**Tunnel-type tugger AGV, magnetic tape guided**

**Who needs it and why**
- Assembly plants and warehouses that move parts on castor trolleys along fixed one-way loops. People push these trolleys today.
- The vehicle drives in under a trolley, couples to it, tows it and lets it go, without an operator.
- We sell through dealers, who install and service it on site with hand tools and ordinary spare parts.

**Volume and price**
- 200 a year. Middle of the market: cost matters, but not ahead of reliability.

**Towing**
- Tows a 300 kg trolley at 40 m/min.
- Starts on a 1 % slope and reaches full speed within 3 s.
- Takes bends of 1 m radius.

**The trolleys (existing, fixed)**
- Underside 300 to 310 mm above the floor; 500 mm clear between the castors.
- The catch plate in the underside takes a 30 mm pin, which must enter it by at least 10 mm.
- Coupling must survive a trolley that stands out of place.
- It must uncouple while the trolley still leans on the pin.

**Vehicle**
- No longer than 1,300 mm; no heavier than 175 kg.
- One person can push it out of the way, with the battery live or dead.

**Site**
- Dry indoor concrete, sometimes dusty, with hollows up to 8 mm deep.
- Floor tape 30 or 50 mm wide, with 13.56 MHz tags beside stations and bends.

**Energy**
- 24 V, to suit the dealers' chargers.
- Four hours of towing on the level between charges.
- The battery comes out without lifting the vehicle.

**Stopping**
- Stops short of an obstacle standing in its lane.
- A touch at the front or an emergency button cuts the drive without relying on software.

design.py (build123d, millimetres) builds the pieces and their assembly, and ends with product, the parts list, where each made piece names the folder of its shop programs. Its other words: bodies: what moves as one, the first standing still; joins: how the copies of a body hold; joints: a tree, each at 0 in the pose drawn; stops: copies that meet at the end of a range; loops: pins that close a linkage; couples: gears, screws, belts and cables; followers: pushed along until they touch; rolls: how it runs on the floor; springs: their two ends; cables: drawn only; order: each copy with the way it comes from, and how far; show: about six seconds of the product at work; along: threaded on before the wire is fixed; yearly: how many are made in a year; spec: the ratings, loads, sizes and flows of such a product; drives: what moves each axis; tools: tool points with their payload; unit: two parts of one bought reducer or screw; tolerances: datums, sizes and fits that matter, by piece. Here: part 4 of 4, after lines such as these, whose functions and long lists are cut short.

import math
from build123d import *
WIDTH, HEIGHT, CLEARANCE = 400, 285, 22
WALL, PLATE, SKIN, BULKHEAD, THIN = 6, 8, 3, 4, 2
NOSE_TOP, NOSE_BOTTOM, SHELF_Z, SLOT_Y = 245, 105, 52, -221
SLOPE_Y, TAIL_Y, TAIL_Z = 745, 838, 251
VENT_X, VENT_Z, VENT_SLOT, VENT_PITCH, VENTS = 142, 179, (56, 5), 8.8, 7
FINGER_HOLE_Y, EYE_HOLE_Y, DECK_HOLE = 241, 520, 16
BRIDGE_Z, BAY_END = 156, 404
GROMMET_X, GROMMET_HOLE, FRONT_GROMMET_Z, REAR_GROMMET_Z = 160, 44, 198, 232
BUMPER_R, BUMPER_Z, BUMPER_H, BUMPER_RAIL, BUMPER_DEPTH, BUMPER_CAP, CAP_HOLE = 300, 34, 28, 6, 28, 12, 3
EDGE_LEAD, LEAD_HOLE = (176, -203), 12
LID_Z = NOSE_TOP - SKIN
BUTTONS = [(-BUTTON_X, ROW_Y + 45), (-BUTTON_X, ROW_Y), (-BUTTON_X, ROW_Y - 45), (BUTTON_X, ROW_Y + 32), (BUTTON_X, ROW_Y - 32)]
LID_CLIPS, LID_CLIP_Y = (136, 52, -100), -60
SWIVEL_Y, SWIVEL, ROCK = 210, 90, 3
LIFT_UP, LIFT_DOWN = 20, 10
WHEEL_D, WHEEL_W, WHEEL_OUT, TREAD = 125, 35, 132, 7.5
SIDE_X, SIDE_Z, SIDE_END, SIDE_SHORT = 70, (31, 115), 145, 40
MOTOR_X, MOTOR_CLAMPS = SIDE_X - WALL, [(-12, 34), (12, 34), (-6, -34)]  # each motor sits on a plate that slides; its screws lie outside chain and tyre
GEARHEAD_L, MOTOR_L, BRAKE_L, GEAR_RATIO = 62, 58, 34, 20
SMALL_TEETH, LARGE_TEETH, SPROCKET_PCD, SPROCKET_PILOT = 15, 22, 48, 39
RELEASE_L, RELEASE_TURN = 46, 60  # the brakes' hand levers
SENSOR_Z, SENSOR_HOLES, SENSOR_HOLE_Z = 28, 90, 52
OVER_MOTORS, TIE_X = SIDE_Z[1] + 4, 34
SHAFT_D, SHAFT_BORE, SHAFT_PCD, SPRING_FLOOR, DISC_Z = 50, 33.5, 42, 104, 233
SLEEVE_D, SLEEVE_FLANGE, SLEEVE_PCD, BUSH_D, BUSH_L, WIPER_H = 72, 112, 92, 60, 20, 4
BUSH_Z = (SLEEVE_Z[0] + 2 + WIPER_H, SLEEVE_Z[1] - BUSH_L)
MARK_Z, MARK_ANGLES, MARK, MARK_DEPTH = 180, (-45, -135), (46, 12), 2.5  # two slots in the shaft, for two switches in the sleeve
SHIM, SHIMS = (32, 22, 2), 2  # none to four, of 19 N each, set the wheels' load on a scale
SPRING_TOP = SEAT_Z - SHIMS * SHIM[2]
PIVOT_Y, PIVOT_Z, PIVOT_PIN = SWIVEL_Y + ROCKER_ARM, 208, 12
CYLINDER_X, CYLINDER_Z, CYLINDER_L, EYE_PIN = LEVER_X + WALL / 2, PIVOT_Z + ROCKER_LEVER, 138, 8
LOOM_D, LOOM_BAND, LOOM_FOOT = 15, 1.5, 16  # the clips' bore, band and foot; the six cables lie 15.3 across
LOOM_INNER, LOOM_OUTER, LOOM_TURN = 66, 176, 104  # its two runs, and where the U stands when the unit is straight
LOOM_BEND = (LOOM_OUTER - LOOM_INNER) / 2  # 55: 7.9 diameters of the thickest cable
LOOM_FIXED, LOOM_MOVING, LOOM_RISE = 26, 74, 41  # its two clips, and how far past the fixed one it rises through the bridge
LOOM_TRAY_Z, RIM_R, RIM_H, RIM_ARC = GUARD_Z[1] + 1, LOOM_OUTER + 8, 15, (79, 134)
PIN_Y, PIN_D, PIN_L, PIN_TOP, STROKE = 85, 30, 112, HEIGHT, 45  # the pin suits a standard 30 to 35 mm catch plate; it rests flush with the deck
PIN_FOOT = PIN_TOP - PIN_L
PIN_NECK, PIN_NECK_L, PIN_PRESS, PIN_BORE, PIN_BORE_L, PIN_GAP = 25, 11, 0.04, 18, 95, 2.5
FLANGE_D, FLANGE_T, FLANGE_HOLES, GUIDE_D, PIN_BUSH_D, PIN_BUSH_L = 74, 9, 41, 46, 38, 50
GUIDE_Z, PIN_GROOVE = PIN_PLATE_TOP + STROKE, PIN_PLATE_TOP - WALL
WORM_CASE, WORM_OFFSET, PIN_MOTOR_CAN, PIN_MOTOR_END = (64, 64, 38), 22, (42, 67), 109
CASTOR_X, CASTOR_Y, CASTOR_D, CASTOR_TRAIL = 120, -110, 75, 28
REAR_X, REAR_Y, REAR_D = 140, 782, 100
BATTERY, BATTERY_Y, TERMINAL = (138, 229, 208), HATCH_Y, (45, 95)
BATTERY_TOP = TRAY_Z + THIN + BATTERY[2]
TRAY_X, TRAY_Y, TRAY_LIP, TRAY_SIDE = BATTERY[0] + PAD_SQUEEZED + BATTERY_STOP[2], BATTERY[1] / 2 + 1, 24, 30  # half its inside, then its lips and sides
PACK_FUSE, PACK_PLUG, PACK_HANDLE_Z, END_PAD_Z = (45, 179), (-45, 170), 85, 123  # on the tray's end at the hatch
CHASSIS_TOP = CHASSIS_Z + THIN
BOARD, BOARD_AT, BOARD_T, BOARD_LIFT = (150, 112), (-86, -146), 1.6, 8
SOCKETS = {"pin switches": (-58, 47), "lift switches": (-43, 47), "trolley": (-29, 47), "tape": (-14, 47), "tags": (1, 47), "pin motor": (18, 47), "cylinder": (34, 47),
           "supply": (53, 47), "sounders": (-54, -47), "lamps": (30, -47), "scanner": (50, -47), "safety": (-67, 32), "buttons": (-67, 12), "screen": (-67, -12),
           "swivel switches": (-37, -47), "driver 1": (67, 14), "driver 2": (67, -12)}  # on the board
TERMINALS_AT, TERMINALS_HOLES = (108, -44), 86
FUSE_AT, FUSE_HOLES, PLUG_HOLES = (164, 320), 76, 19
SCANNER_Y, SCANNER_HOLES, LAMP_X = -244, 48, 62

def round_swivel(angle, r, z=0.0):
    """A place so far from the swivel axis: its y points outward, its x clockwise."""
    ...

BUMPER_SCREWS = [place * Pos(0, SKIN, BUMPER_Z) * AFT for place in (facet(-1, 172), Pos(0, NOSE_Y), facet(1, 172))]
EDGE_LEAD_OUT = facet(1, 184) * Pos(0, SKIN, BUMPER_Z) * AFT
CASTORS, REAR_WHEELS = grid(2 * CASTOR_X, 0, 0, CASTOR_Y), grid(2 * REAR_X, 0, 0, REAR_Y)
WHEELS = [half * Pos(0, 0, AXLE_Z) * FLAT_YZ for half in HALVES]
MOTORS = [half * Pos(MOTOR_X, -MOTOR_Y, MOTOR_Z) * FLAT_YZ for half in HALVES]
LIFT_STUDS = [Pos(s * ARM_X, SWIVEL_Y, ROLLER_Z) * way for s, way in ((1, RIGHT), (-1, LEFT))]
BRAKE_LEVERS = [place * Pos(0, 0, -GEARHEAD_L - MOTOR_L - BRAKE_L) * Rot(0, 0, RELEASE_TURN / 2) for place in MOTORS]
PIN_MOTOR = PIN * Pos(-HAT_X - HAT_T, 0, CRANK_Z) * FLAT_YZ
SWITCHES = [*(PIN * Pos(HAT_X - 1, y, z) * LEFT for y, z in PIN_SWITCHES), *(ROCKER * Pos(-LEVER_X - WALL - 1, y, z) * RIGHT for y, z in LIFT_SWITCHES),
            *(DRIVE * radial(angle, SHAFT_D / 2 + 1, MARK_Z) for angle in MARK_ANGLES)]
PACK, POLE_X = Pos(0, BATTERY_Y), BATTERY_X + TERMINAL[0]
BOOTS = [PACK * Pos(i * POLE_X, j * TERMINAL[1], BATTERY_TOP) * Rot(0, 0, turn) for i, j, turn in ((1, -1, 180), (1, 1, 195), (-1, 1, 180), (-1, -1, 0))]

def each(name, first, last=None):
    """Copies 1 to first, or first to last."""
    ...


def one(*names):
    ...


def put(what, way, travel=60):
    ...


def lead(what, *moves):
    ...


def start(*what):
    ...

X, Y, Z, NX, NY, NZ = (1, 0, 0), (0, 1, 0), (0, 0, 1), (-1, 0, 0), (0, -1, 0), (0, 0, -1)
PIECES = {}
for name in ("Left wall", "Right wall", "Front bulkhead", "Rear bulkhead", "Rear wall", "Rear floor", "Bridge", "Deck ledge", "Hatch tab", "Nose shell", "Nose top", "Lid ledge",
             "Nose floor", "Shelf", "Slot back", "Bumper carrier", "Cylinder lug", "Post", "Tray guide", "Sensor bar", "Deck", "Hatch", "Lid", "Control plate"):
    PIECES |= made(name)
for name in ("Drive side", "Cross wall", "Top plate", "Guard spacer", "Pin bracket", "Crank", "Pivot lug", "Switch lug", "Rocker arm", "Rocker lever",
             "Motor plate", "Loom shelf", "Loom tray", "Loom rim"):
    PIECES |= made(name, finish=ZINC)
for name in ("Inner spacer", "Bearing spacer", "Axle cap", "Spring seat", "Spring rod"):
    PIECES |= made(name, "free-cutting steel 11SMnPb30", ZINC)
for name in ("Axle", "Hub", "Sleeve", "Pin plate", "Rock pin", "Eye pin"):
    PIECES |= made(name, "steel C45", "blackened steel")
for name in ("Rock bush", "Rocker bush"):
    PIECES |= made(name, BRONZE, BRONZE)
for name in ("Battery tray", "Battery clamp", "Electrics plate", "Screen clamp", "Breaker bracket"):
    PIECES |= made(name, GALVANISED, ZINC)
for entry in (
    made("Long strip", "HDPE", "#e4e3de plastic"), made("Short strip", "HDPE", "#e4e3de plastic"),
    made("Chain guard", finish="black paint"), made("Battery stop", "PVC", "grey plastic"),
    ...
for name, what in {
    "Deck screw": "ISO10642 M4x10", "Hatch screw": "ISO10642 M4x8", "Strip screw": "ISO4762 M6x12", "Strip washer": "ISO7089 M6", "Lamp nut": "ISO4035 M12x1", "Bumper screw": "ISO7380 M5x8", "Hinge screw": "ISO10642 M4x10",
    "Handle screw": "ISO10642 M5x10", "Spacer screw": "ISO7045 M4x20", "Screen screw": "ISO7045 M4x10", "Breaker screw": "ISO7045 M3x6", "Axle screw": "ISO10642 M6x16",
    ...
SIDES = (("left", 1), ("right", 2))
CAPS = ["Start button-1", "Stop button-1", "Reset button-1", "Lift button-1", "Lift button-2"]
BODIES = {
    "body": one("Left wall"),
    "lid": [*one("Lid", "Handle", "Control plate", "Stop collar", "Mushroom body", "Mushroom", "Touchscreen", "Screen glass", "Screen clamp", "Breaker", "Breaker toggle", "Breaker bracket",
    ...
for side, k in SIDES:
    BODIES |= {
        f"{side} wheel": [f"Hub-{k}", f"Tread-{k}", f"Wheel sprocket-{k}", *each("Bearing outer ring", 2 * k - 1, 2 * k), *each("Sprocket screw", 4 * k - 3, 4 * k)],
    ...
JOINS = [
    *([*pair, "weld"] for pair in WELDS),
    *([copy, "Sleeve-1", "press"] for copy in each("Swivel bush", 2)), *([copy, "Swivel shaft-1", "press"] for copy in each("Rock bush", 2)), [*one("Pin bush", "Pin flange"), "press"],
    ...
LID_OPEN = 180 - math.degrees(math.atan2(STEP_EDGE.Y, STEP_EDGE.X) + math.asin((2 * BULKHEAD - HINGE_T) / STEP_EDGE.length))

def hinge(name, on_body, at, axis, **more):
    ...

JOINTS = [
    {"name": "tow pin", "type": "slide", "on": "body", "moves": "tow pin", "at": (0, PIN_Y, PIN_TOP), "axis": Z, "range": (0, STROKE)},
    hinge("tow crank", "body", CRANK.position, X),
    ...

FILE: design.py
for side, k in SIDES:
    (x, y), rear = CASTORS[2 - k], REAR_WHEELS[2 - k]
    JOINTS += [
        hinge(f"{side} wheel", "drive frame", (WHEELS[k - 1] * Pos(0, 0, WHEEL_OUT - WHEEL_W / 2)).position, X),
        hinge(f"{side} gearhead shaft", "drive frame", MOTORS[k - 1].position, X),
        hinge(f"{side} rotor", "drive frame", (MOTORS[k - 1] * Pos(0, 0, -GEARHEAD_L)).position, X),
        # Reached through the arch. With both turned up, a dead vehicle can be pushed at any steering angle; a switch in each then holds its driver off
        hinge(f"{side} brake lever", "drive frame", BRAKE_LEVERS[k - 1].position, (NX, X)[k - 1], range=(0, RELEASE_TURN), holds_by=[f"Brake lever-{k}", f"Motor brake-{k}"]),
        hinge(f"{side} lift roller", "rocker", LIFT_STUDS[k - 1].position, X),
        hinge(f"{side} castor fork", "body", (x, y, NOSE_BOTTOM), Z),
        hinge(f"{side} castor wheel", f"{side} castor fork", (x, y + CASTOR_TRAIL, CASTOR_D / 2), X),
        hinge(f"{side} rear wheel", "body", (*rear, REAR_D / 2), X),
    ]


def motor_steps(k, out, back):
    """A motor goes in on its plate and hangs on one slack screw."""
    motor = [f"{name}-{k}" for name in ("Gearhead", "Gearhead shaft", "Drive motor", "Motor rotor", "Motor brake", "Brake lever")]
    return [{"group": f"motor {k}", "steps": [start(*motor), put([f"Motor plate-{k}"], out), put(each("Motor screw", 4 * k - 3, 4 * k), out)]},
            put(f"@motor {k}", back, 230), put([f"Slide washer-{3 * k - 2}"], out), put([f"Slide screw-{3 * k - 2}"], out)]


def wheel_steps(k, out, back):
    """A wheel and its chain go onto one side of the drive frame."""
    rings = lambda n: [f"Bearing inner ring-{n}", f"Bearing outer ring-{n}"]
    return [
        put([f"Inner spacer-{k}"], out),
        # The tread is injection-moulded onto the hub's knurled rim
        {"group": f"wheel {k}", "steps": [start(f"Hub-{k}"), {"put": [f"Tread-{k}"], "in_place": "poured"}, put(rings(2 * k - 1), back), put([f"Bearing spacer-{k}"], out), put(rings(2 * k), out),
                                          put([f"Wheel sprocket-{k}"], back), put(each("Sprocket screw", 4 * k - 3, 4 * k), back)]},
        put(f"@wheel {k}", out), put([f"Axle cap-{k}"], out), put([f"Axle screw-{k}"], out),
        put([f"Motor sprocket-{k}"], out), put([f"Sprocket set screw-{k}"], Z),
        {"put": [f"Chain-{k}"], "in_place": "wound"},  # laid round both sprockets and closed with its joining link
        # The jack screw draws the chain up to 2 mm of slack; only then are the plate's three screws tightened. In service this takes off the guard alone
        put([f"Jack screw-{k}"], (NY, Y)[k - 1]), put([f"Slide washer-{3 * k - 1}"], Z, 20), put([f"Slide washer-{3 * k}"], NZ, 20), put(each("Slide screw", 3 * k - 1, 3 * k), out),
        put(each("Guard spacer", 2 * k - 1, 2 * k), out), put([f"Chain guard-{k}"], (NY, Y)[k - 1], 180), put(each("Guard screw", 2 * k - 1, 2 * k), out),
    ]


def normal(place):
    return tuple(Plane(place).z_dir)

ORDER = [
    # The inner plates plug into each other by their tabs; the side walls then lie against them, flush with the step and the floor
    start("Bridge-1"), put([*one("Cylinder lug"), *each("Post", 3)], Z, 20), put("Front bulkhead", NY, 40), put("Rear bulkhead", Y, 60), put("Nose floor", NY, 20),
    {"group": "rear floor", "steps": [start("Rear floor-1"), put(each("Tray guide", 2), Z)]}, put("@rear floor", Y, 20),
    {"group": "left side", "steps": [start("Left wall-1"), put(["Deck ledge-2"], NX), put("Sensor bar", NX)]}, put("@left side", X, 400),
    {"group": "right side", "steps": [start("Right wall-1"), put("Deck ledge", X), put(each("Hatch tab", 2), X)]}, put("@right side", NX),
    {"group": "rear wall", "steps": [start("Rear wall-1"), put(each("Clinch nut", 25, 26), NY)]}, put("@rear wall", Y, 110), put("Nose shell", NY, 80),
    {"group": "nose top", "steps": [start("Nose top-1"), put(each("Clinch nut", 4), NZ), put("Lid ledge", NZ)]}, put("@nose top", Z),
    {"group": "shelf", "steps": [start("Shelf-1"), put("Slot back", Z), put("Bumper carrier", NZ)]}, put("@shelf", NY, 100),

    put([*one("Bumper rail", "Bumper"), *each("Bumper cap", 2)], NY), *(put([f"Bumper screw-{k}"], normal(place), 20) for k, place in enumerate(BUMPER_SCREWS, 1)),
    put(each("Bulkhead grommet", 4), Y, 12), put("Slot trim", Z, 20), put("Lead grommet", NZ, 14),
    *(put([f"Castor plate-{k}", f"Castor fork-{k}", f"Castor wheel-{k}"], NZ, 120) for k in (1, 2)),
    *(put([f"Rear fork-{k}", f"Rear wheel-{k}"], NZ, 140) for k in (1, 2)), put(each("Castor screw", 16), NZ, 120),

    put(each("Bracket dowel", 2), Z, 130), put("Spring rod", Z, 130), put("Rod screw", NZ), put("Pin spring", Z, 120),
    {"group": "pin unit", "steps": [
        start("Pin bracket-1"), put(one("Pin motor", "Pin motor shaft"), NX), put(each("Pin motor screw", 4), X, 20),
        {"group": "crank", "steps": [start("Crank-1"), put(one("Roller stud", "Roller"), X), put("Roller nut", NX)]}, put("@crank", X, 20), put("Crank set screw", NY),
        {"group": "pin guide", "steps": [start("Pin flange-1"), put("Wiper", NZ), put("Pin bush", NZ)]}, put("@pin guide", Z), put(each("Flange screw", 4), Z),
        {"group": "pin", "steps": [start("Tow pin-1"), put("Pin plate", NZ), put("Pin circlip", NZ)]}, put("@pin", NZ, 130),
        put(each("End switch", 2), X), put(each("Switch nut", 2), X)]},
    put("@pin unit", Z, 130),
    put(each("Bracket washer", 4), Z, 130), put(each("Bracket screw", 4), Z, 130),

    # The lower bush goes in chilled in dry ice, so that it passes the upper one's seat without scoring it
    {"group": "sleeve", "steps": [start("Sleeve-1"), put("Swivel wiper", Z, 100), put(["Swivel bush-1"], Z, 100), put(["Swivel bush-2"], Z), put("Loom shelf", NZ), put(each("Shelf screw", 4), NZ)]},
    put("@sleeve", NZ, 230), put(each("Sleeve screw", 4), Z),
    *(put([f"{name}-{k}"], normal(SWITCHES[k - 1]), travel) for k in (5, 6) for name, travel in (("End switch", 12), ("Switch nut", 26))),
    {"group": "rocker", "steps": [
        start("Rocker-1"), *(put([f"{name}-{k}"], out) for name in ("Rocker arm", "Rocker lever") for k, out in ((1, X), (2, NX))),
        *(step for k, out, back in ((1, X, NX), (2, NX, X)) for step in (put([f"Lift stud-{k}", f"Lift roller-{k}"], back, 30), put([f"Lift washer-{k}"], out, 30), put([f"Lift nut-{k}"], out, 30))),
        {"group": "pivot lug", "steps": [start("Pivot lug-1"), put(["Rocker bush-1"], NX)]}, put("@pivot lug", X),
        {"group": "switch lug", "steps": [start("Switch lug-1"), put(["Rocker bush-2"], X), put(each("End switch", 3, 4), NX), put(each("Switch nut", 3, 4), NX)]}, put("@switch lug", NX)]},
    put("@rocker", Z, 130), put(each("Lug screw", 4), Z, 130),
    put("Loom clip", NZ, 160), put("Loom screw", NZ, 160),  # shut on the loom while the drive unit waits below
    {"group": "drive unit", "steps": [
        start("Drive side-1"), put(each("Cross wall", 2), NX, 160), put(["Drive side-2"], NX, 160), put("Loom tray", Y), put("Loom rim", Z), put("Axle", X, 260),
        {"group": "swivel shaft", "steps": [start("Swivel shaft-1"), put(["Rock bush-1"], Y), put(["Rock bush-2"], NY), put(each("Disc dowel", 2), Z)]},
        put("@swivel shaft", Z), put("Rock pin", Y, 80), put("Rock clip", NX, 25),
        *motor_steps(1, X, NX), *motor_steps(2, NX, X), *wheel_steps(1, X, NX), *wheel_steps(2, NX, X),
        put("Tape sensor", NY), put(each("Sensor screw", 2), NY), put("Tag reader", Y), put(each("Sensor screw", 3, 4), Y), {"put": one("Cable tie", "Gearhead tie"), "in_place": "tied"},
        put(["Loom clip-2"], Z), put(["Loom screw-2"], Z)]},
    put("@drive unit", NZ, 250), put("Lift disc", Z, 90), put(each("Disc screw", 6), Z, 90),
    put("Drive spring", Z, 190), *(put([shim], Z) for shim in each("Spring shim", SHIMS)), put("Spring seat", Z, 70), put("Thrust bearing", Z),
    put("Charge fuse", Z, 130), put(each("Unit screw", 11, 12), Z, 130),
    put(one("Lift cylinder", "Lift rod"), Z), put(each("Eye pin", 2), X, 30), put(each("Eye clip", 2), Z, 30),
    put("Top plate", Z), put(each("Post screw", 3), Z, 130),  # run down in turn, they tension the spring

    put("Obstacle scanner", NY, 80), put(each("Scanner screw", 2), Z, 150), lead(each("Warning lamp", 2), (0, 0, -18), (0, -70, 0)), put(each("Lamp nut", 2), Z, 150),
    *(lead([f"Speaker-{k}"], (-s * 40, 75, 0), (0, 0, 150)) for k, s in ((1, -1), (2, 1))), put(each("Foot screw", 4), Z, 150),
    {"group": "electrics", "steps": [
        start("Electrics plate-1"), put([*each("Clinch nut", 15, 24), *each("Standoff", 6)], NZ), put("Controller board", Z), put(each("Board screw", 6), Z),
        put([*each("Motor driver", 2), *one("Terminal block", "Contactor", "Safety relay")], Z), put(each("Unit screw", 10), Z)]},
    put(each("Plate spacer", 4), Z, 150), put("@electrics", Z, 150), put(each("Plate screw", 4), Z, 150),
    put("Charge socket", Y), put(each("Foot screw", 5, 6), Y), put("Socket cap", Y),

    {"group": "lid", "steps": [
        start("Lid-1"), put([*each("Clinch nut", 5, 14), *each("Handle nut", 2), *each("Cable clip", 3)], NZ),
        *(put([f"Button bezel-{k}", cap], Z) for k, cap in enumerate(CAPS, 1)), put("Stop collar", Z), put(one("Mushroom body", "Mushroom"), Z), put(each("Contact block", 6), NZ),
        put(one("Touchscreen", "Screen glass"), Z), put("Screen clamp", NZ), put(each("Screen screw", 2), NZ), put("Battery gauge", Z),
        {"group": "breaker", "steps": [start("Breaker bracket-1"), put("Breaker rail", Z), put(each("Breaker screw", 2), Z, 90), put(one("Breaker", "Breaker toggle"), Z)]},
        put("@breaker", NZ), put(each("Breaker screw", 3, 4), NZ),
        put("Handle", Z), put(each("Handle screw", 2), Z), put(each("Spacer", 6), Z), put("Control plate", Z), put(each("Spacer screw", 6), Z)]},
    put("@lid", Z, 100), *(put([f"Fixed leaf-{k}", f"Lid leaf-{k}"], Z) for k in (1, 2)), put(each("Hinge screw", 8), Z),

    put("Trolley sensor", Z), put(each("Trolley sensor screw", 2), Z),
    # To change the pack: the hatch's four screws, the plug, the tray's two screws; it then pulls out by its handle
    {"group": "pack", "steps": [
        start("Battery tray-1"), put([*each("Clinch nut", 27, 30), *each("Handle nut", 3, 4), "Battery stop-1"], X), put(["Battery stop-2"], NX),
        put(["Battery pad-2"], X), put(["Battery pad-3"], NX), put(each("Handle nut", 5, 6), NZ, 20),
        put(["Handle-2", *one("Fuse holder", "Battery plug")], NX), put([*each("Handle screw", 3, 4), *each("Foot screw", 7, 8), *each("Plug screw", 2)], NX),
        put(["Battery-1"], Z, 220), put(["Battery-2"], Z, 220),
        {"group": "battery clamp", "steps": [start("Battery clamp-1"), put("Battery pad", NZ)]}, put("@battery clamp", Z), put(each("Clamp screw", 2), Z),
        put(each("Terminal screw", 4), Z), put(each("Terminal boot", 4), Z)]},
    put("@pack", NX, 400), put(each("Tray screw", 2), NX, 70),
    put("Hatch", NX), put(each("Hatch screw", 4), NX), put("Deck", Z), put(each("Deck screw", 7), Z),
    put(one("Long strip", "Short strip"), NX), put(each("Strip washer", 6), NX), put(each("Strip screw", 6), NX),
]


def cable(d, finish, *corners):
    """A cable by the corners of its way, rounded to four diameters. A body's name holds for the corners after it; it starts on "body"."""
    holder, way = "body", []
    for corner in corners:
        if isinstance(corner, str):
            holder = corner
        else:
            way.append((holder, Vector(corner)))
    runs = [b[1] - a[1] for a, b in zip(way, way[1:])]
    heads = [run.normalized() for run in runs]
    cuts = [0, *(4 * d * math.tan(math.radians(u.get_angle(v)) / 2) for u, v in zip(heads, heads[1:])), 0]
    fits = [min(1, run.length / max(a + b, 1)) for run, a, b in zip(runs, cuts, cuts[1:])]
    through = [(*way[0], heads[0])]
    for k in range(1, len(runs)):
        cut = cuts[k] * min(fits[k - 1], fits[k])
        through += [(way[k][0], way[k][1] - heads[k - 1] * cut, heads[k - 1]), (way[k][0], way[k][1] + heads[k] * cut, heads[k])]
    through.append((*way[-1], heads[-1]))
    kept = [point for point, after in zip(through, through[1:]) if (after[1] - point[1]).length > 1] + through[-1:]
    return {"d": d, "finish": finish, "through": [(body, tuple(p), tuple(v)) for body, p, v in kept]}


def socket(name, height, dx=0, dy=0):
    """Straight down from that height into a plug on the controller board."""
    x, y = BOARD_AT[0] + SOCKETS[name][0] + dx, BOARD_AT[1] + SOCKETS[name][1] + dy
    return (x, y, height), (x, y, CHASSIS_TOP + BOARD_LIFT + BOARD_T + 5)


def lane(side, dx, dz, *stations):
    """Along a side wall, through its grommet in the front bulkhead."""
    return [(side * GROMMET_X + dx, y, FRONT_GROMMET_Z + dz) for y in stations]


def way(k, height, dy=0):
    """Straight down from that height into a way of the terminal block."""
    x, y = TERMINALS_AT[0] - 30 + 12 * (k // 2), TERMINALS_AT[1] + (6 if k % 2 else -6) + dy
    return (x, y, height), (x, y, CHASSIS_TOP + 18)


def tail(k, beyond):
    """So far behind an end switch."""
    return (SWITCHES[k] * Pos(0, 0, 34 + beyond)).position


def abreast(corners, offset):
    """The corners of a way that keeps that offset from the given one, round every bend."""
    heads = [(b - a).normalized() for a, b in zip(corners, corners[1:])]
    out = [corners[0] + offset]
    for corner, u, v in zip(corners[1:], heads, heads[1:] + heads[-1:]):
        mitre = offset - u * (offset.dot(u + v) / u.dot(u + v))
        out.append(corner + mitre)
        offset = mitre - v * mitre.dot(v)
    return out


def steering(d, finish, lie, on_unit, on_body):
    """A cable of the steering loom: over the drive unit to the moving clip, along the rim, round the U, along the flange to the fixed clip, and up through the bridge.
    lie: its place in the bundle, outward of the U and upward. on_unit: its corners about the swivel axis; on_body: those after the bridge."""
    (out, high), middle = lie, LOOM_D / 2 + LOOM_BAND
    low_z, high_z = LOOM_TRAY_Z + SKIN + middle + high, BRIDGE_Z - middle + high
    outer, inner = lambda a: round_swivel(a, LOOM_OUTER + out, low_z), lambda a: round_swivel(a, LOOM_INNER - out, high_z)
    heading = lambda place, way: tuple(Plane(place).x_dir * way)
    u = [round_swivel(LOOM_TURN, LOOM_INNER + LOOM_BEND, low_z + (high_z - low_z) * (1 - math.cos(math.radians(a))) / 2) * Rot(0, 0, a) * Pos(0, LOOM_BEND + out) for a in range(0, 181, 45)]
    rise = [Vector(0, 0, (high_z - low_z) / 2 * math.sin(math.radians(a)) / (LOOM_BEND + out)) for a in range(0, 181, 45)]
    loop = [("drive frame", tuple(place.position), tuple((Vector(heading(place, -1)) + up_).normalized())) for place, up_ in zip(u, rise)]
    fixed = round_swivel(LOOM_FIXED, LOOM_INNER, BRIDGE_Z - middle)
    riser = abreast([fixed.position, (fixed * Pos(LOOM_RISE)).position, *map(Vector, LOOM_OVER_BRIDGE)], inner(LOOM_FIXED).position - fixed.position)
    before = cable(d, finish, "drive frame", *((x, SWIVEL_Y + y, z) for x, y, z in on_unit), (outer(LOOM_MOVING) * Pos(61)).position, outer(LOOM_MOVING).position)
    after = cable(d, finish, *riser[:-1], (on_body[0], riser[-1].Y, riser[-1].Z), *on_body[1:])
    return {**before, "through": before["through"] + loop + after["through"]}


def clipped(k, dx):
    """Toward the hinge through a clip under the lid; the loop that lets the lid open follows."""
    return [(LID_CLIPS[k] + dx, LID_CLIP_Y + dy, UNDER_LID) for dy in (-16, 4)]


RED, BLACK, GREY, ORANGE, YELLOW = "#b3261e rubber", "black rubber", "#77797c rubber", "#d9701a rubber", "#d8b81c rubber"
UNDER_LID, POLE_Z = LID_Z - 9, BATTERY_TOP + 8.5
LOOM_OVER_BRIDGE, BRAKE_BOX_X = [(82, 202, 202), (120, 202, 202)], GEARHEAD_L + MOTOR_L + 2 - MOTOR_X
FRONT_POLE, REAR_POLE = BATTERY_Y - TERMINAL[1], BATTERY_Y + TERMINAL[1]
PLUG_X, PLUG_ENDS, PLUG_POLES = -TRAY_X - THIN - 10, [BATTERY_Y + PACK_PLUG[0] + dy for dy in (-41, 41)], [PACK_PLUG[1] + dz for dz in (9, -9)]

# Rails
#   24 V battery: two 12 V 55 Ah in series, with their 40 A fuse and their plug on the tray; then the 32 A breaker and the terminal block; 6 mm2.
#   24 V charge: from the terminal block through a 20 A fuse to the socket, which the breaker and the plug therefore isolate; 4 mm2.
#   24 V drive: from the terminal block through the 50 A contactor; 2 x 8 A rated and 2 x 15 A peak to the drivers.
#   24 V brakes: from the safety relay's first output to each driver's brake supply and enable input, 2 x 0.4 A. A coasting motor can't feed them.
#   24 V control: from the terminal block's 10 A fuse to the board (2 A fuse), the gauge and the safety relay, 2.1 A; 2 A more for the lift and 2.9 A for the pin, a 4 A fuse each. 5 V: the board's converter, 0.1 A.
# Loads
#   Each drive motor: phases and brake by an orange cable, Hall sensors and the hand lever's switch by a grey one, from its own driver; speed, direction, run, pulses and alarm at J15 and J16.
#   Lift cylinder: reversing relays K1 and K2, J2. Pin motor: relay K3, J3; a shunt in its return stops it at 4 A (12 N m), and so does a stroke that takes over 3 s.
#   Sounders J10, lamps J11 and the scanner's three field inputs J9: low-side transistors.
#   Tape sensor J4 and tag reader J5: RS-485. Touchscreen J12: a second RS-485 port. The board measures the battery at J1.
#   24 V inputs: pin switches J6, lift switches J7, trolley sensor J8, scanner's zones J9, buttons J13, safety relay's and charger's state J14, swivel switches J18.
#   The steering angle is counted from the two wheels' pulses; the swivel switches set it at straight ahead, and stop the wheels before the disc meets its post.
# Stop circuit, in yellow cables and without software
#   Mushroom, bumper, the scanner's stop and fault outputs and the charge socket's pilot go to the safety relay. Any one opens its first output: contactor, drivers' enable and brakes.
#   Only the mushroom opens the second, the coils of K1 to K3. The relay closes again only if the contactor's mirror contact has closed; after mushroom, bumper or charger only on Reset.
#   Braking on the least grip, 275 N, the 450 kg train slows at 0.61 m/s2. With 0.23 s of delay it stops in 0.52 m from 40 m/min, 0.18 m from 20 and 0.06 m from 10.
# The scanner's fields, from the bumper. A floor tag chooses one; the controller brakes to its speed first, and goes back to field 0 after the distance that the tag gives.
#   0: towing, 0.9 m wide, stop 0.7 m, slow 2 m, 40 m/min. It holds with all three lines off: in reset, or with their cores broken. None is mute, and the bumper always acts.
#   1: running empty, the same but 0.5 m wide.   2, 3: left and right bend, turned into the bend, stop 0.3 m, 20 m/min.
#   4: under a trolley, 0.46 m wide, between its castors, stop 0.15 m, 10 m/min.   5: towing into a station, 0.9 m wide, stop 0.15 m, 10 m/min.   6, 7: as 0.
# The steering loom is of cable for drag chains (7.5 diameters). Only its U flexes; beyond the two clips it lies still.
# Red and black battery leads are single cores; every other cable holds all the cores of its unit, the return too, and is drawn to one terminal
# The looms are tied along their way, and the steering loom is laid up with a twist in spiral wrap; those ties, the twist and the wrap are left out
CABLES = [
    cable(7, BLACK, (POLE_X - 4, FRONT_POLE, POLE_Z), (4 - POLE_X, FRONT_POLE, POLE_Z)),
    cable(7, RED, (-POLE_X - 4, REAR_POLE, POLE_Z), (PLUG_X - 8, REAR_POLE, POLE_Z), (PLUG_X - 6, 630, PACK_FUSE[1] + 12)),
    cable(7, RED, (PLUG_X - 1, BATTERY_Y + PACK_FUSE[0] - 32, PLUG_POLES[0]), (PLUG_X - 1, PLUG_ENDS[1], PLUG_POLES[0])),
    cable(7, BLACK, *((BOOTS[1] * Pos(x, 0, 8.5)).position for x in (4, 118)), (PLUG_X - 22, 626, POLE_Z), (PLUG_X - 22, 626, 158), (PLUG_X, 582, PLUG_POLES[1]), (PLUG_X, PLUG_ENDS[1], PLUG_POLES[1])),
    cable(7, RED, "lid", (140, -100.5, 214), (140, -89, 214), *clipped(0, 4), "body", (140, -26, UNDER_LID), (70, -26, UNDER_LID), (70, -26, 189), *lane(1, -4, -9, -26, 230), (162, 300, 204),
          (155, 380, REAR_GROMMET_Z), (155, 432, REAR_GROMMET_Z), (-100, 426, PLUG_POLES[0]), (PLUG_X, 426, PLUG_POLES[0]), (PLUG_X, PLUG_ENDS[0], PLUG_POLES[0])),
    cable(7, BLACK, (PLUG_X, PLUG_ENDS[0], PLUG_POLES[1]), (PLUG_X, 436, PLUG_POLES[1]), (-100, 436, PLUG_POLES[1]), (165, 441, REAR_GROMMET_Z), (165, 380, REAR_GROMMET_Z), (171, 300, 208),
          *lane(1, 5, -5, 200, -30), *way(10, 164)),
    cable(5, RED, (106, TAIL_Y - 26, 195), (106, 770, 195), (180, 720, 224), (180, 470, 224), (171, 440, 224), (171, 385, 224), (171, 346, 210), (171, 346, 188)),
    cable(5, RED, (FUSE_AT[0] + 7, FUSE_AT[1] - 32, 178), (FUSE_AT[0] + 7, 250, 178), *lane(1, 12, -9, 120, -12), (150, -22, 178), *way(5, 172)),
    cable(5, BLACK, (114, TAIL_Y - 26, 189), (114, 770, 189), (172, 720, 218), (172, 470, 218), (162, 440, 219), (162, 385, 219), (166, 300, 195), *lane(1, 4, -14, 120, -12), *way(11, 162)),
    cable(3, YELLOW, (110, TAIL_Y - 26, 202), (110, 772, 202), (184, 722, 232), (184, 470, 232), (173, 440, 234), (173, 385, 234), (180, 300, 218), *lane(1, 11, 9, 120, -12), (120, -12, 214), (-80, -10, 170), (-80, -34.5, 170)),
    cable(7, RED, "lid", (140, -181.5, 195), (140, -212, 195), (69, -212, 195), (69, -116, 198), *clipped(1, 0), "body", (52, -26, UNDER_LID), (-40, -26, UNDER_LID), (-40, -26, 190), (50, -26, 190), *way(0, 190)),
    cable(7, RED, *way(1, 205)[::-1], (29, -46, 205), (29, -46, 175)),
    cable(5, RED, (7, -52, 175), (7, -52, 196), (14, -104, 196), (14, -104, 165)),
    cable(5, RED, (7, -47, 175), (7, -47, 216), (94, -86, 216), (94, -104, 185), (94, -104, 165)),
    cable(5, BLACK, *way(6, 184)[::-1], (60, -76, 184), (22, -104, 184), (22, -104, 165)),
    cable(5, BLACK, *way(8, 176)[::-1], (102, -104, 186), (102, -104, 165)),
    cable(5, GREY, *way(2, 168)[::-1], (90, -84, 168), (40, -84, 168), *socket("supply", 172)),
    cable(4, GREY, *way(3, 162)[::-1], (70, -18, 162), (-20, -18, 162), (-40, -42, 162), (-56, -42, 162)),
    cable(4, YELLOW, (-56, -50, 140), (-3, -50, 140)),
    *(cable(3, YELLOW, (-56, y, z), (-20, y, z), (-8, y - 14, z), (x, y - 14, z), (x, y - 14, 178), (x, -107, 178), (x, -107, 165)) for x, y, z in ((43, -66, 150), (123, -60, 144))),
    cable(3, GREY, (-144, -57, 150), (-160, -57, 150), (-160, -90, 158), *socket("safety", 158)),
    cable(4, GREY, *socket("driver 1", 184)[::-1], (32, -110, 184), (32, -110, 165)),
    cable(4, GREY, *socket("driver 2", 176)[::-1], (112, -150, 172), (112, -110, 180), (112, -110, 165)),

    steering(7, ORANGE, (0, 3.5), [(-BRAKE_BOX_X, -83, OVER_MOTORS), (82, -83, OVER_MOTORS), (82, 20, OVER_MOTORS + 2), (110, 86, OVER_MOTORS + 6.5)],
             [GROMMET_X - 5, *lane(1, -5, 0, 150, -40), (66, -107, 196), (66, -107, 165)]),
    steering(4, GREY, (-5.3, 2), [(-BRAKE_BOX_X, -89, OVER_MOTORS), (88, -89, OVER_MOTORS), (88, 20, OVER_MOTORS), (104, 86, OVER_MOTORS + 5)],
             [GROMMET_X - 12, *lane(1, -12, -1, 150, -34), (54, -107, 188), (54, -107, 165)]),
    steering(7, ORANGE, (0, -3.5), [(BRAKE_BOX_X + 24, 84, OVER_MOTORS - 1), (110, 84, OVER_MOTORS - 1)],
             [GROMMET_X + 4, *lane(1, 4, 5, 120, -20), (150, -74, 161), (148, -101, 161)]),
    steering(4, GREY, (-5.3, -2), [(BRAKE_BOX_X + 24, 90, OVER_MOTORS), (104, 90, OVER_MOTORS)],
             [GROMMET_X + 12, *lane(1, 12, 1, 150, -30), (166, -70, 184), (136, -80, 168), (134, -101, 161)]),
    steering(4, GREY, (5.3, 2), [(-62, -SIDE_END - 9, SENSOR_Z + 40), (-62, -SIDE_END - 9, OVER_MOTORS + 2), (-52, -94, OVER_MOTORS), (92.5, -94, OVER_MOTORS), (92.5, 20, OVER_MOTORS), (116, 86, OVER_MOTORS + 5)],
             [124, (124, 38, 192), *lane(-1, 0, -6, 38, -30), *socket("tape", 190)]),
    steering(4, GREY, (5.3, -2), [(55, SIDE_END + 9, SENSOR_Z + 28), (96, SIDE_END + 4, SENSOR_Z + 28), (126, 116, SENSOR_Z + 40), (126, 112, OVER_MOTORS + 1)],
             [130, (130, 30, 192), *lane(-1, 6, -6, 30, -24), *socket("tags", 190)]),

    cable(5, BLACK, "lift cylinder", (CYLINDER_X + 38, 254, CYLINDER_Z), (CYLINDER_X + 38, 280, CYLINDER_Z), "body", (168, 280, 250), (164, 150, 230), *lane(1, -4, 10, 50, -22), (-20, -66, 226), *socket("cylinder", 200)),
    cable(5, BLACK, *((PIN_MOTOR * Pos(PIN_MOTOR_END + x, -WORM_OFFSET, -PIN_MOTOR_CAN[0] / 2)).position for x in (0, 22)), *lane(-1, 12, 1, 216, -18), *socket("pin motor", 194)),
    cable(3, GREY, tail(0, 0), tail(0, 15), (104, 34, 221), *lane(-1, -7, 9, 34, -44), *socket("pin switches", 200, -2)),
    cable(3, GREY, tail(1, 0), tail(1, 23), (112, 26, 212), *lane(-1, -2, 11, 26, -44), *socket("pin switches", 200, 2)),
    cable(3, GREY, tail(2, 0), tail(2, 39), *lane(-1, 0, 2, 150, -40), *socket("lift switches", 196, 2)),
    cable(3, GREY, tail(3, 0), tail(3, 45), *lane(-1, -6, 2, 150, -40), *socket("lift switches", 196, -2)),
    cable(3, GREY, tail(4, 0), tail(4, 16), (54, 129, MARK_Z), (-26, 129, MARK_Z), (-58, 133, 216), (-112, 133, 216), *lane(-1, 3, -12, 110, -30), (-122, -140, 184), *socket("swivel switches", 176, 2)),
    cable(3, GREY, tail(5, 0), tail(5, 13), (-56, 150, 216), (-112, 146, 216), *lane(-1, -2, -12, 124, -30), (-127, -140, 184), *socket("swivel switches", 176, -2)),
    cable(3, GREY, (-7, EYE_HOLE_Y, 266), (-166, EYE_HOLE_Y, 266), (-166, 442, 266), (-166, 426, REAR_GROMMET_Z), (-166, 380, REAR_GROMMET_Z), *lane(-1, -7, -4, 300, -38), *socket("trolley", 186)),

    cable(5, BLACK, (-2.5, SCANNER_Y, NOSE_BOTTOM), (-2.5, SCANNER_Y, 164), *socket("scanner", 164)),
    cable(3, YELLOW, (2, SCANNER_Y, NOSE_BOTTOM), (2, SCANNER_Y, 138), (-4, -200, 138), (-4, -74, 138), (-56, -74, 138)),
    *(cable(3, BLACK, (s * LAMP_X, SCANNER_Y, NOSE_BOTTOM + 16), (s * LAMP_X, SCANNER_Y, z), (s * 20 - 40, -224, z), *socket("lamps", z, 2 * s)) for s, z in ((-1, 156), (1, 174))),
    cable(3, BLACK, (-124, -233.5, VENT_Z), (-116, -218, VENT_Z), *socket("sounders", 170, -2)),
    cable(3, BLACK, (124, -233.5, VENT_Z - 8), (114, -215, VENT_Z - 8), (60, -212, 182), (-100, -205, 182), *socket("sounders", 176, 2)),
    cable(4, YELLOW, *((EDGE_LEAD_OUT * Pos(0, 0, z)).position for z in (-SKIN, 14)), (*EDGE_LEAD, BUMPER_Z), (*EDGE_LEAD, 150), (EDGE_LEAD[0], -16, 150), (-104, -12, 150), (-104, -34.5, 150)),

    cable(4, YELLOW, "lid", (-141, -145, 208), (-141, -110, 208), *clipped(2, -9), "body", (-109, -32, UNDER_LID), (-168, -32, UNDER_LID), (-168, -48, 213), (-90, -46, 213), (-90, -46, 179)),
    cable(3, YELLOW, "lid", (-108, -210, 212), (-118, -210, 212), (-118, -110, 216), *clipped(2, -4.5), "body", (-104.5, -38, UNDER_LID - 4), (-150, -38, UNDER_LID - 4), (-150, -52, 218), (-76, -58, 218), (-76, -58, 179)),
    cable(4, GREY, "lid", (-40, -119, 222), (-40, -98, 222), *clipped(2, 8), "body", (-92, -20, UNDER_LID), (-180, -20, 226), (-180, -150, 186), *socket("screen", 178)),
    cable(5, GREY, "lid", (-94, -100, 216), (-94, -90, 216), *clipped(2, 1), "body", (-99, -26, UNDER_LID), (-175, -26, 220), (-175, -50, 166), (-172, -128, 180), *socket("buttons", 172)),
    *(cable(3, GREY, "lid", (x, y - 8, 200), (x, y - 8, 186), (x, v + 8, 186), (x, v + 8, 200)) for (x, y), (_, v) in zip(BUTTONS[:2] + BUTTONS[3:4], BUTTONS[1:3] + BUTTONS[4:])),
    cable(3, GREY, "lid", (80, -128, 206), (66, -128, 204), (-66, -128, 204), (-80, -128, 206)),
    cable(3, GREY, "lid", (125.5, -195, 225), (116, -195, 225), (116, -96, 225), *clipped(0, -6), "body", (130, -38, UNDER_LID), (54, -56, 222), (54, -56, 198), *way(2, 198, 4)),
]

WHEEL_TORQUE = 0.48 * GEAR_RATIO * 0.85 * LARGE_TEETH / SMALL_TEETH * 0.95  # 11.3 N m from 0.48 N m, through gearhead and chain
WHEEL_SPEED = 3000 * 6 / GEAR_RATIO * SMALL_TEETH / LARGE_TEETH  # 614 degrees a second: 40 m/min

product = {
    "name": "Tunnel-type magnetic-tape tugger AGV",
    "yearly": 200,
    "pieces": PIECES,
    "bodies": BODIES,
    "joins": JOINS,
    "joints": JOINTS,
    "stops": [
        {"joint": "lid", "at": 0, "between": one("Lid", "Lid ledge")}, {"joint": "lid", "at": LID_OPEN, "between": one("Lid", "Front bulkhead")},
        {"joint": "drive unit.turn", "at": SWIVEL, "between": ["Lift disc-1", "Post-1"]}, {"joint": "drive unit.turn", "at": -SWIVEL, "between": ["Lift disc-1", "Post-1"]},
        {"joint": "drive unit.slide", "at": -LIFT_DOWN, "between": one("Lift disc", "Sleeve")}, {"joint": "drive unit.slide", "at": LIFT_UP, "between": one("Cross wall", "Sleeve")},
        *({"joint": "drive rock", "at": end, "between": one("Axle", "Swivel shaft")} for end in (-ROCK, ROCK)),
        {"joint": "tow pin", "at": STROKE, "between": one("Pin plate", "Pin flange")},
    ],
    "loops": [{"between": ["lift rod", "rocker"], "at": (CYLINDER_X, PIVOT_Y, CYLINDER_Z), "axis": X}],
    "couples": [couple for side, k in SIDES for couple in (
        {"follows": f"{side} gearhead shaft", "drive": f"{side} wheel", "between": [f"Motor sprocket-{k}", f"Wheel sprocket-{k}"], "belt": f"Chain-{k}"},
        {"follows": f"{side} rotor", "drive": f"{side} gearhead shaft", "ratio": GEAR_RATIO, "between": [f"Motor rotor-{k}", f"Gearhead shaft-{k}"], "unit": True})],
    "followers": [{"joint": "tow pin", "between": one("Pin plate", "Roller"), "toward": 1}, {"joint": "drive unit.slide", "between": one("Lift disc", "Lift roller"), "toward": -1}],
    "springs": [
        {"copy": "Drive spring-1", "from": ["swivel shaft", (0, SWIVEL_Y, SPRING_FLOOR)], "to": ["body", (0, SWIVEL_Y, SPRING_TOP)]},
        {"copy": "Pin spring-1", "from": ["body", (0, PIN_Y, PIN_FOOT - PIN_GAP)], "to": ["tow pin", (0, PIN_Y, PIN_FOOT + PIN_BORE_L)]},
    ],
    "drives": [
        *({"joint": f"{side} wheel", "by": [f"Drive motor-{k}", f"Motor rotor-{k}"], "rated": round(WHEEL_TORQUE, 1), "peak": round(2 * WHEEL_TORQUE), "speed": round(WHEEL_SPEED), "brake": True} for side, k in SIDES),
        # These two have no brake: a worm and a screw that lock themselves hold them
        # Against its spring, with friction, the crank needs 2.6 N m (4.6 under half the pull, 6.5 under all of it). Its motor gives 0.12 N m x 200 x 0.35 = 8.4 N m.
        # The cylinder needs 1700 N at the top: 985 N of spring and 230 N of weight and drag, through 65:50 and the rocker's friction.
        {"joint": "tow crank", "by": one("Pin motor", "Pin motor shaft"), "rated": 8, "peak": 12, "speed": 120, "brake": True},
        {"joint": "drive lift", "by": one("Lift cylinder", "Lift rod"), "rated": 2000, "peak": 2500, "speed": 7, "brake": True},
    ],
    # The tool is the tow pin, and the 300 kg roll on their own wheels. The whole train of 450 kg needs 270 N to start on a 1% slope; the drives give 360 N.
    # The wheels carry 1020 N, and 915 N in a 10 mm hollow after the scraper's drag. The bushes bear at their middles with 5 times the pull, and rub with 0.15.
    # That leaves 370 N of grip, and 325 N in the hollow, at a tyre friction of 0.5; 310 N and 275 N at 0.4. The front castors keep 130 N, and 60 N in that start.
    "tools": [{"on": "Pin flange-1", "at": (0, PIN_Y, PIN_TOP), "payload_kg": 300}],
    "rolls": {"along": NY, "wheels": [pair for side, k in SIDES for pair in (
        [f"{side} wheel", f"Tread-{k}"], [f"{side} castor wheel", f"Castor wheel-{3 - k}"], [f"{side} rear wheel", f"Rear wheel-{3 - k}"])]},
    "cables": CABLES,
    "order": ORDER,
    "tolerances": {  # the seats of the pressed oil-free bushes
        "Sleeve": {"features": [{"at": (0, 0, BUSH_Z[1] + BUSH_L / 2), "d": BUSH_D, "size": "H7"}]},
        "Pin flange": {"features": [{"at": (0, 0, GUIDE_Z + PIN_BUSH_L / 2), "d": PIN_BUSH_D, "size": "H7"}]},
    },
    "show": [
        {"move": {"roll": 400}, "seconds": 1}, {"move": {"tow crank": 180}, "seconds": 1.5}, {"move": {"roll": 900}, "seconds": 1},
        {"move": {"drive unit.turn": 45}, "seconds": 0.6}, {"move": {"drive unit.turn": 0, "tow crank": 360}, "seconds": 1.5}, {"move": {"drive lift": 15}, "seconds": 1},
    ],
    "spec": {"size": (None, None, HEIGHT), "grams": 150000, "volts": 24,
             "loads": [{"on": "Tow pin-1", "newtons": 700, "way": Y, "at": (0, PIN_Y, PIN_TOP - 2)}]},  # twice what 300 kg put on the pin when the wheels skid, at 1.13 m/s2
}
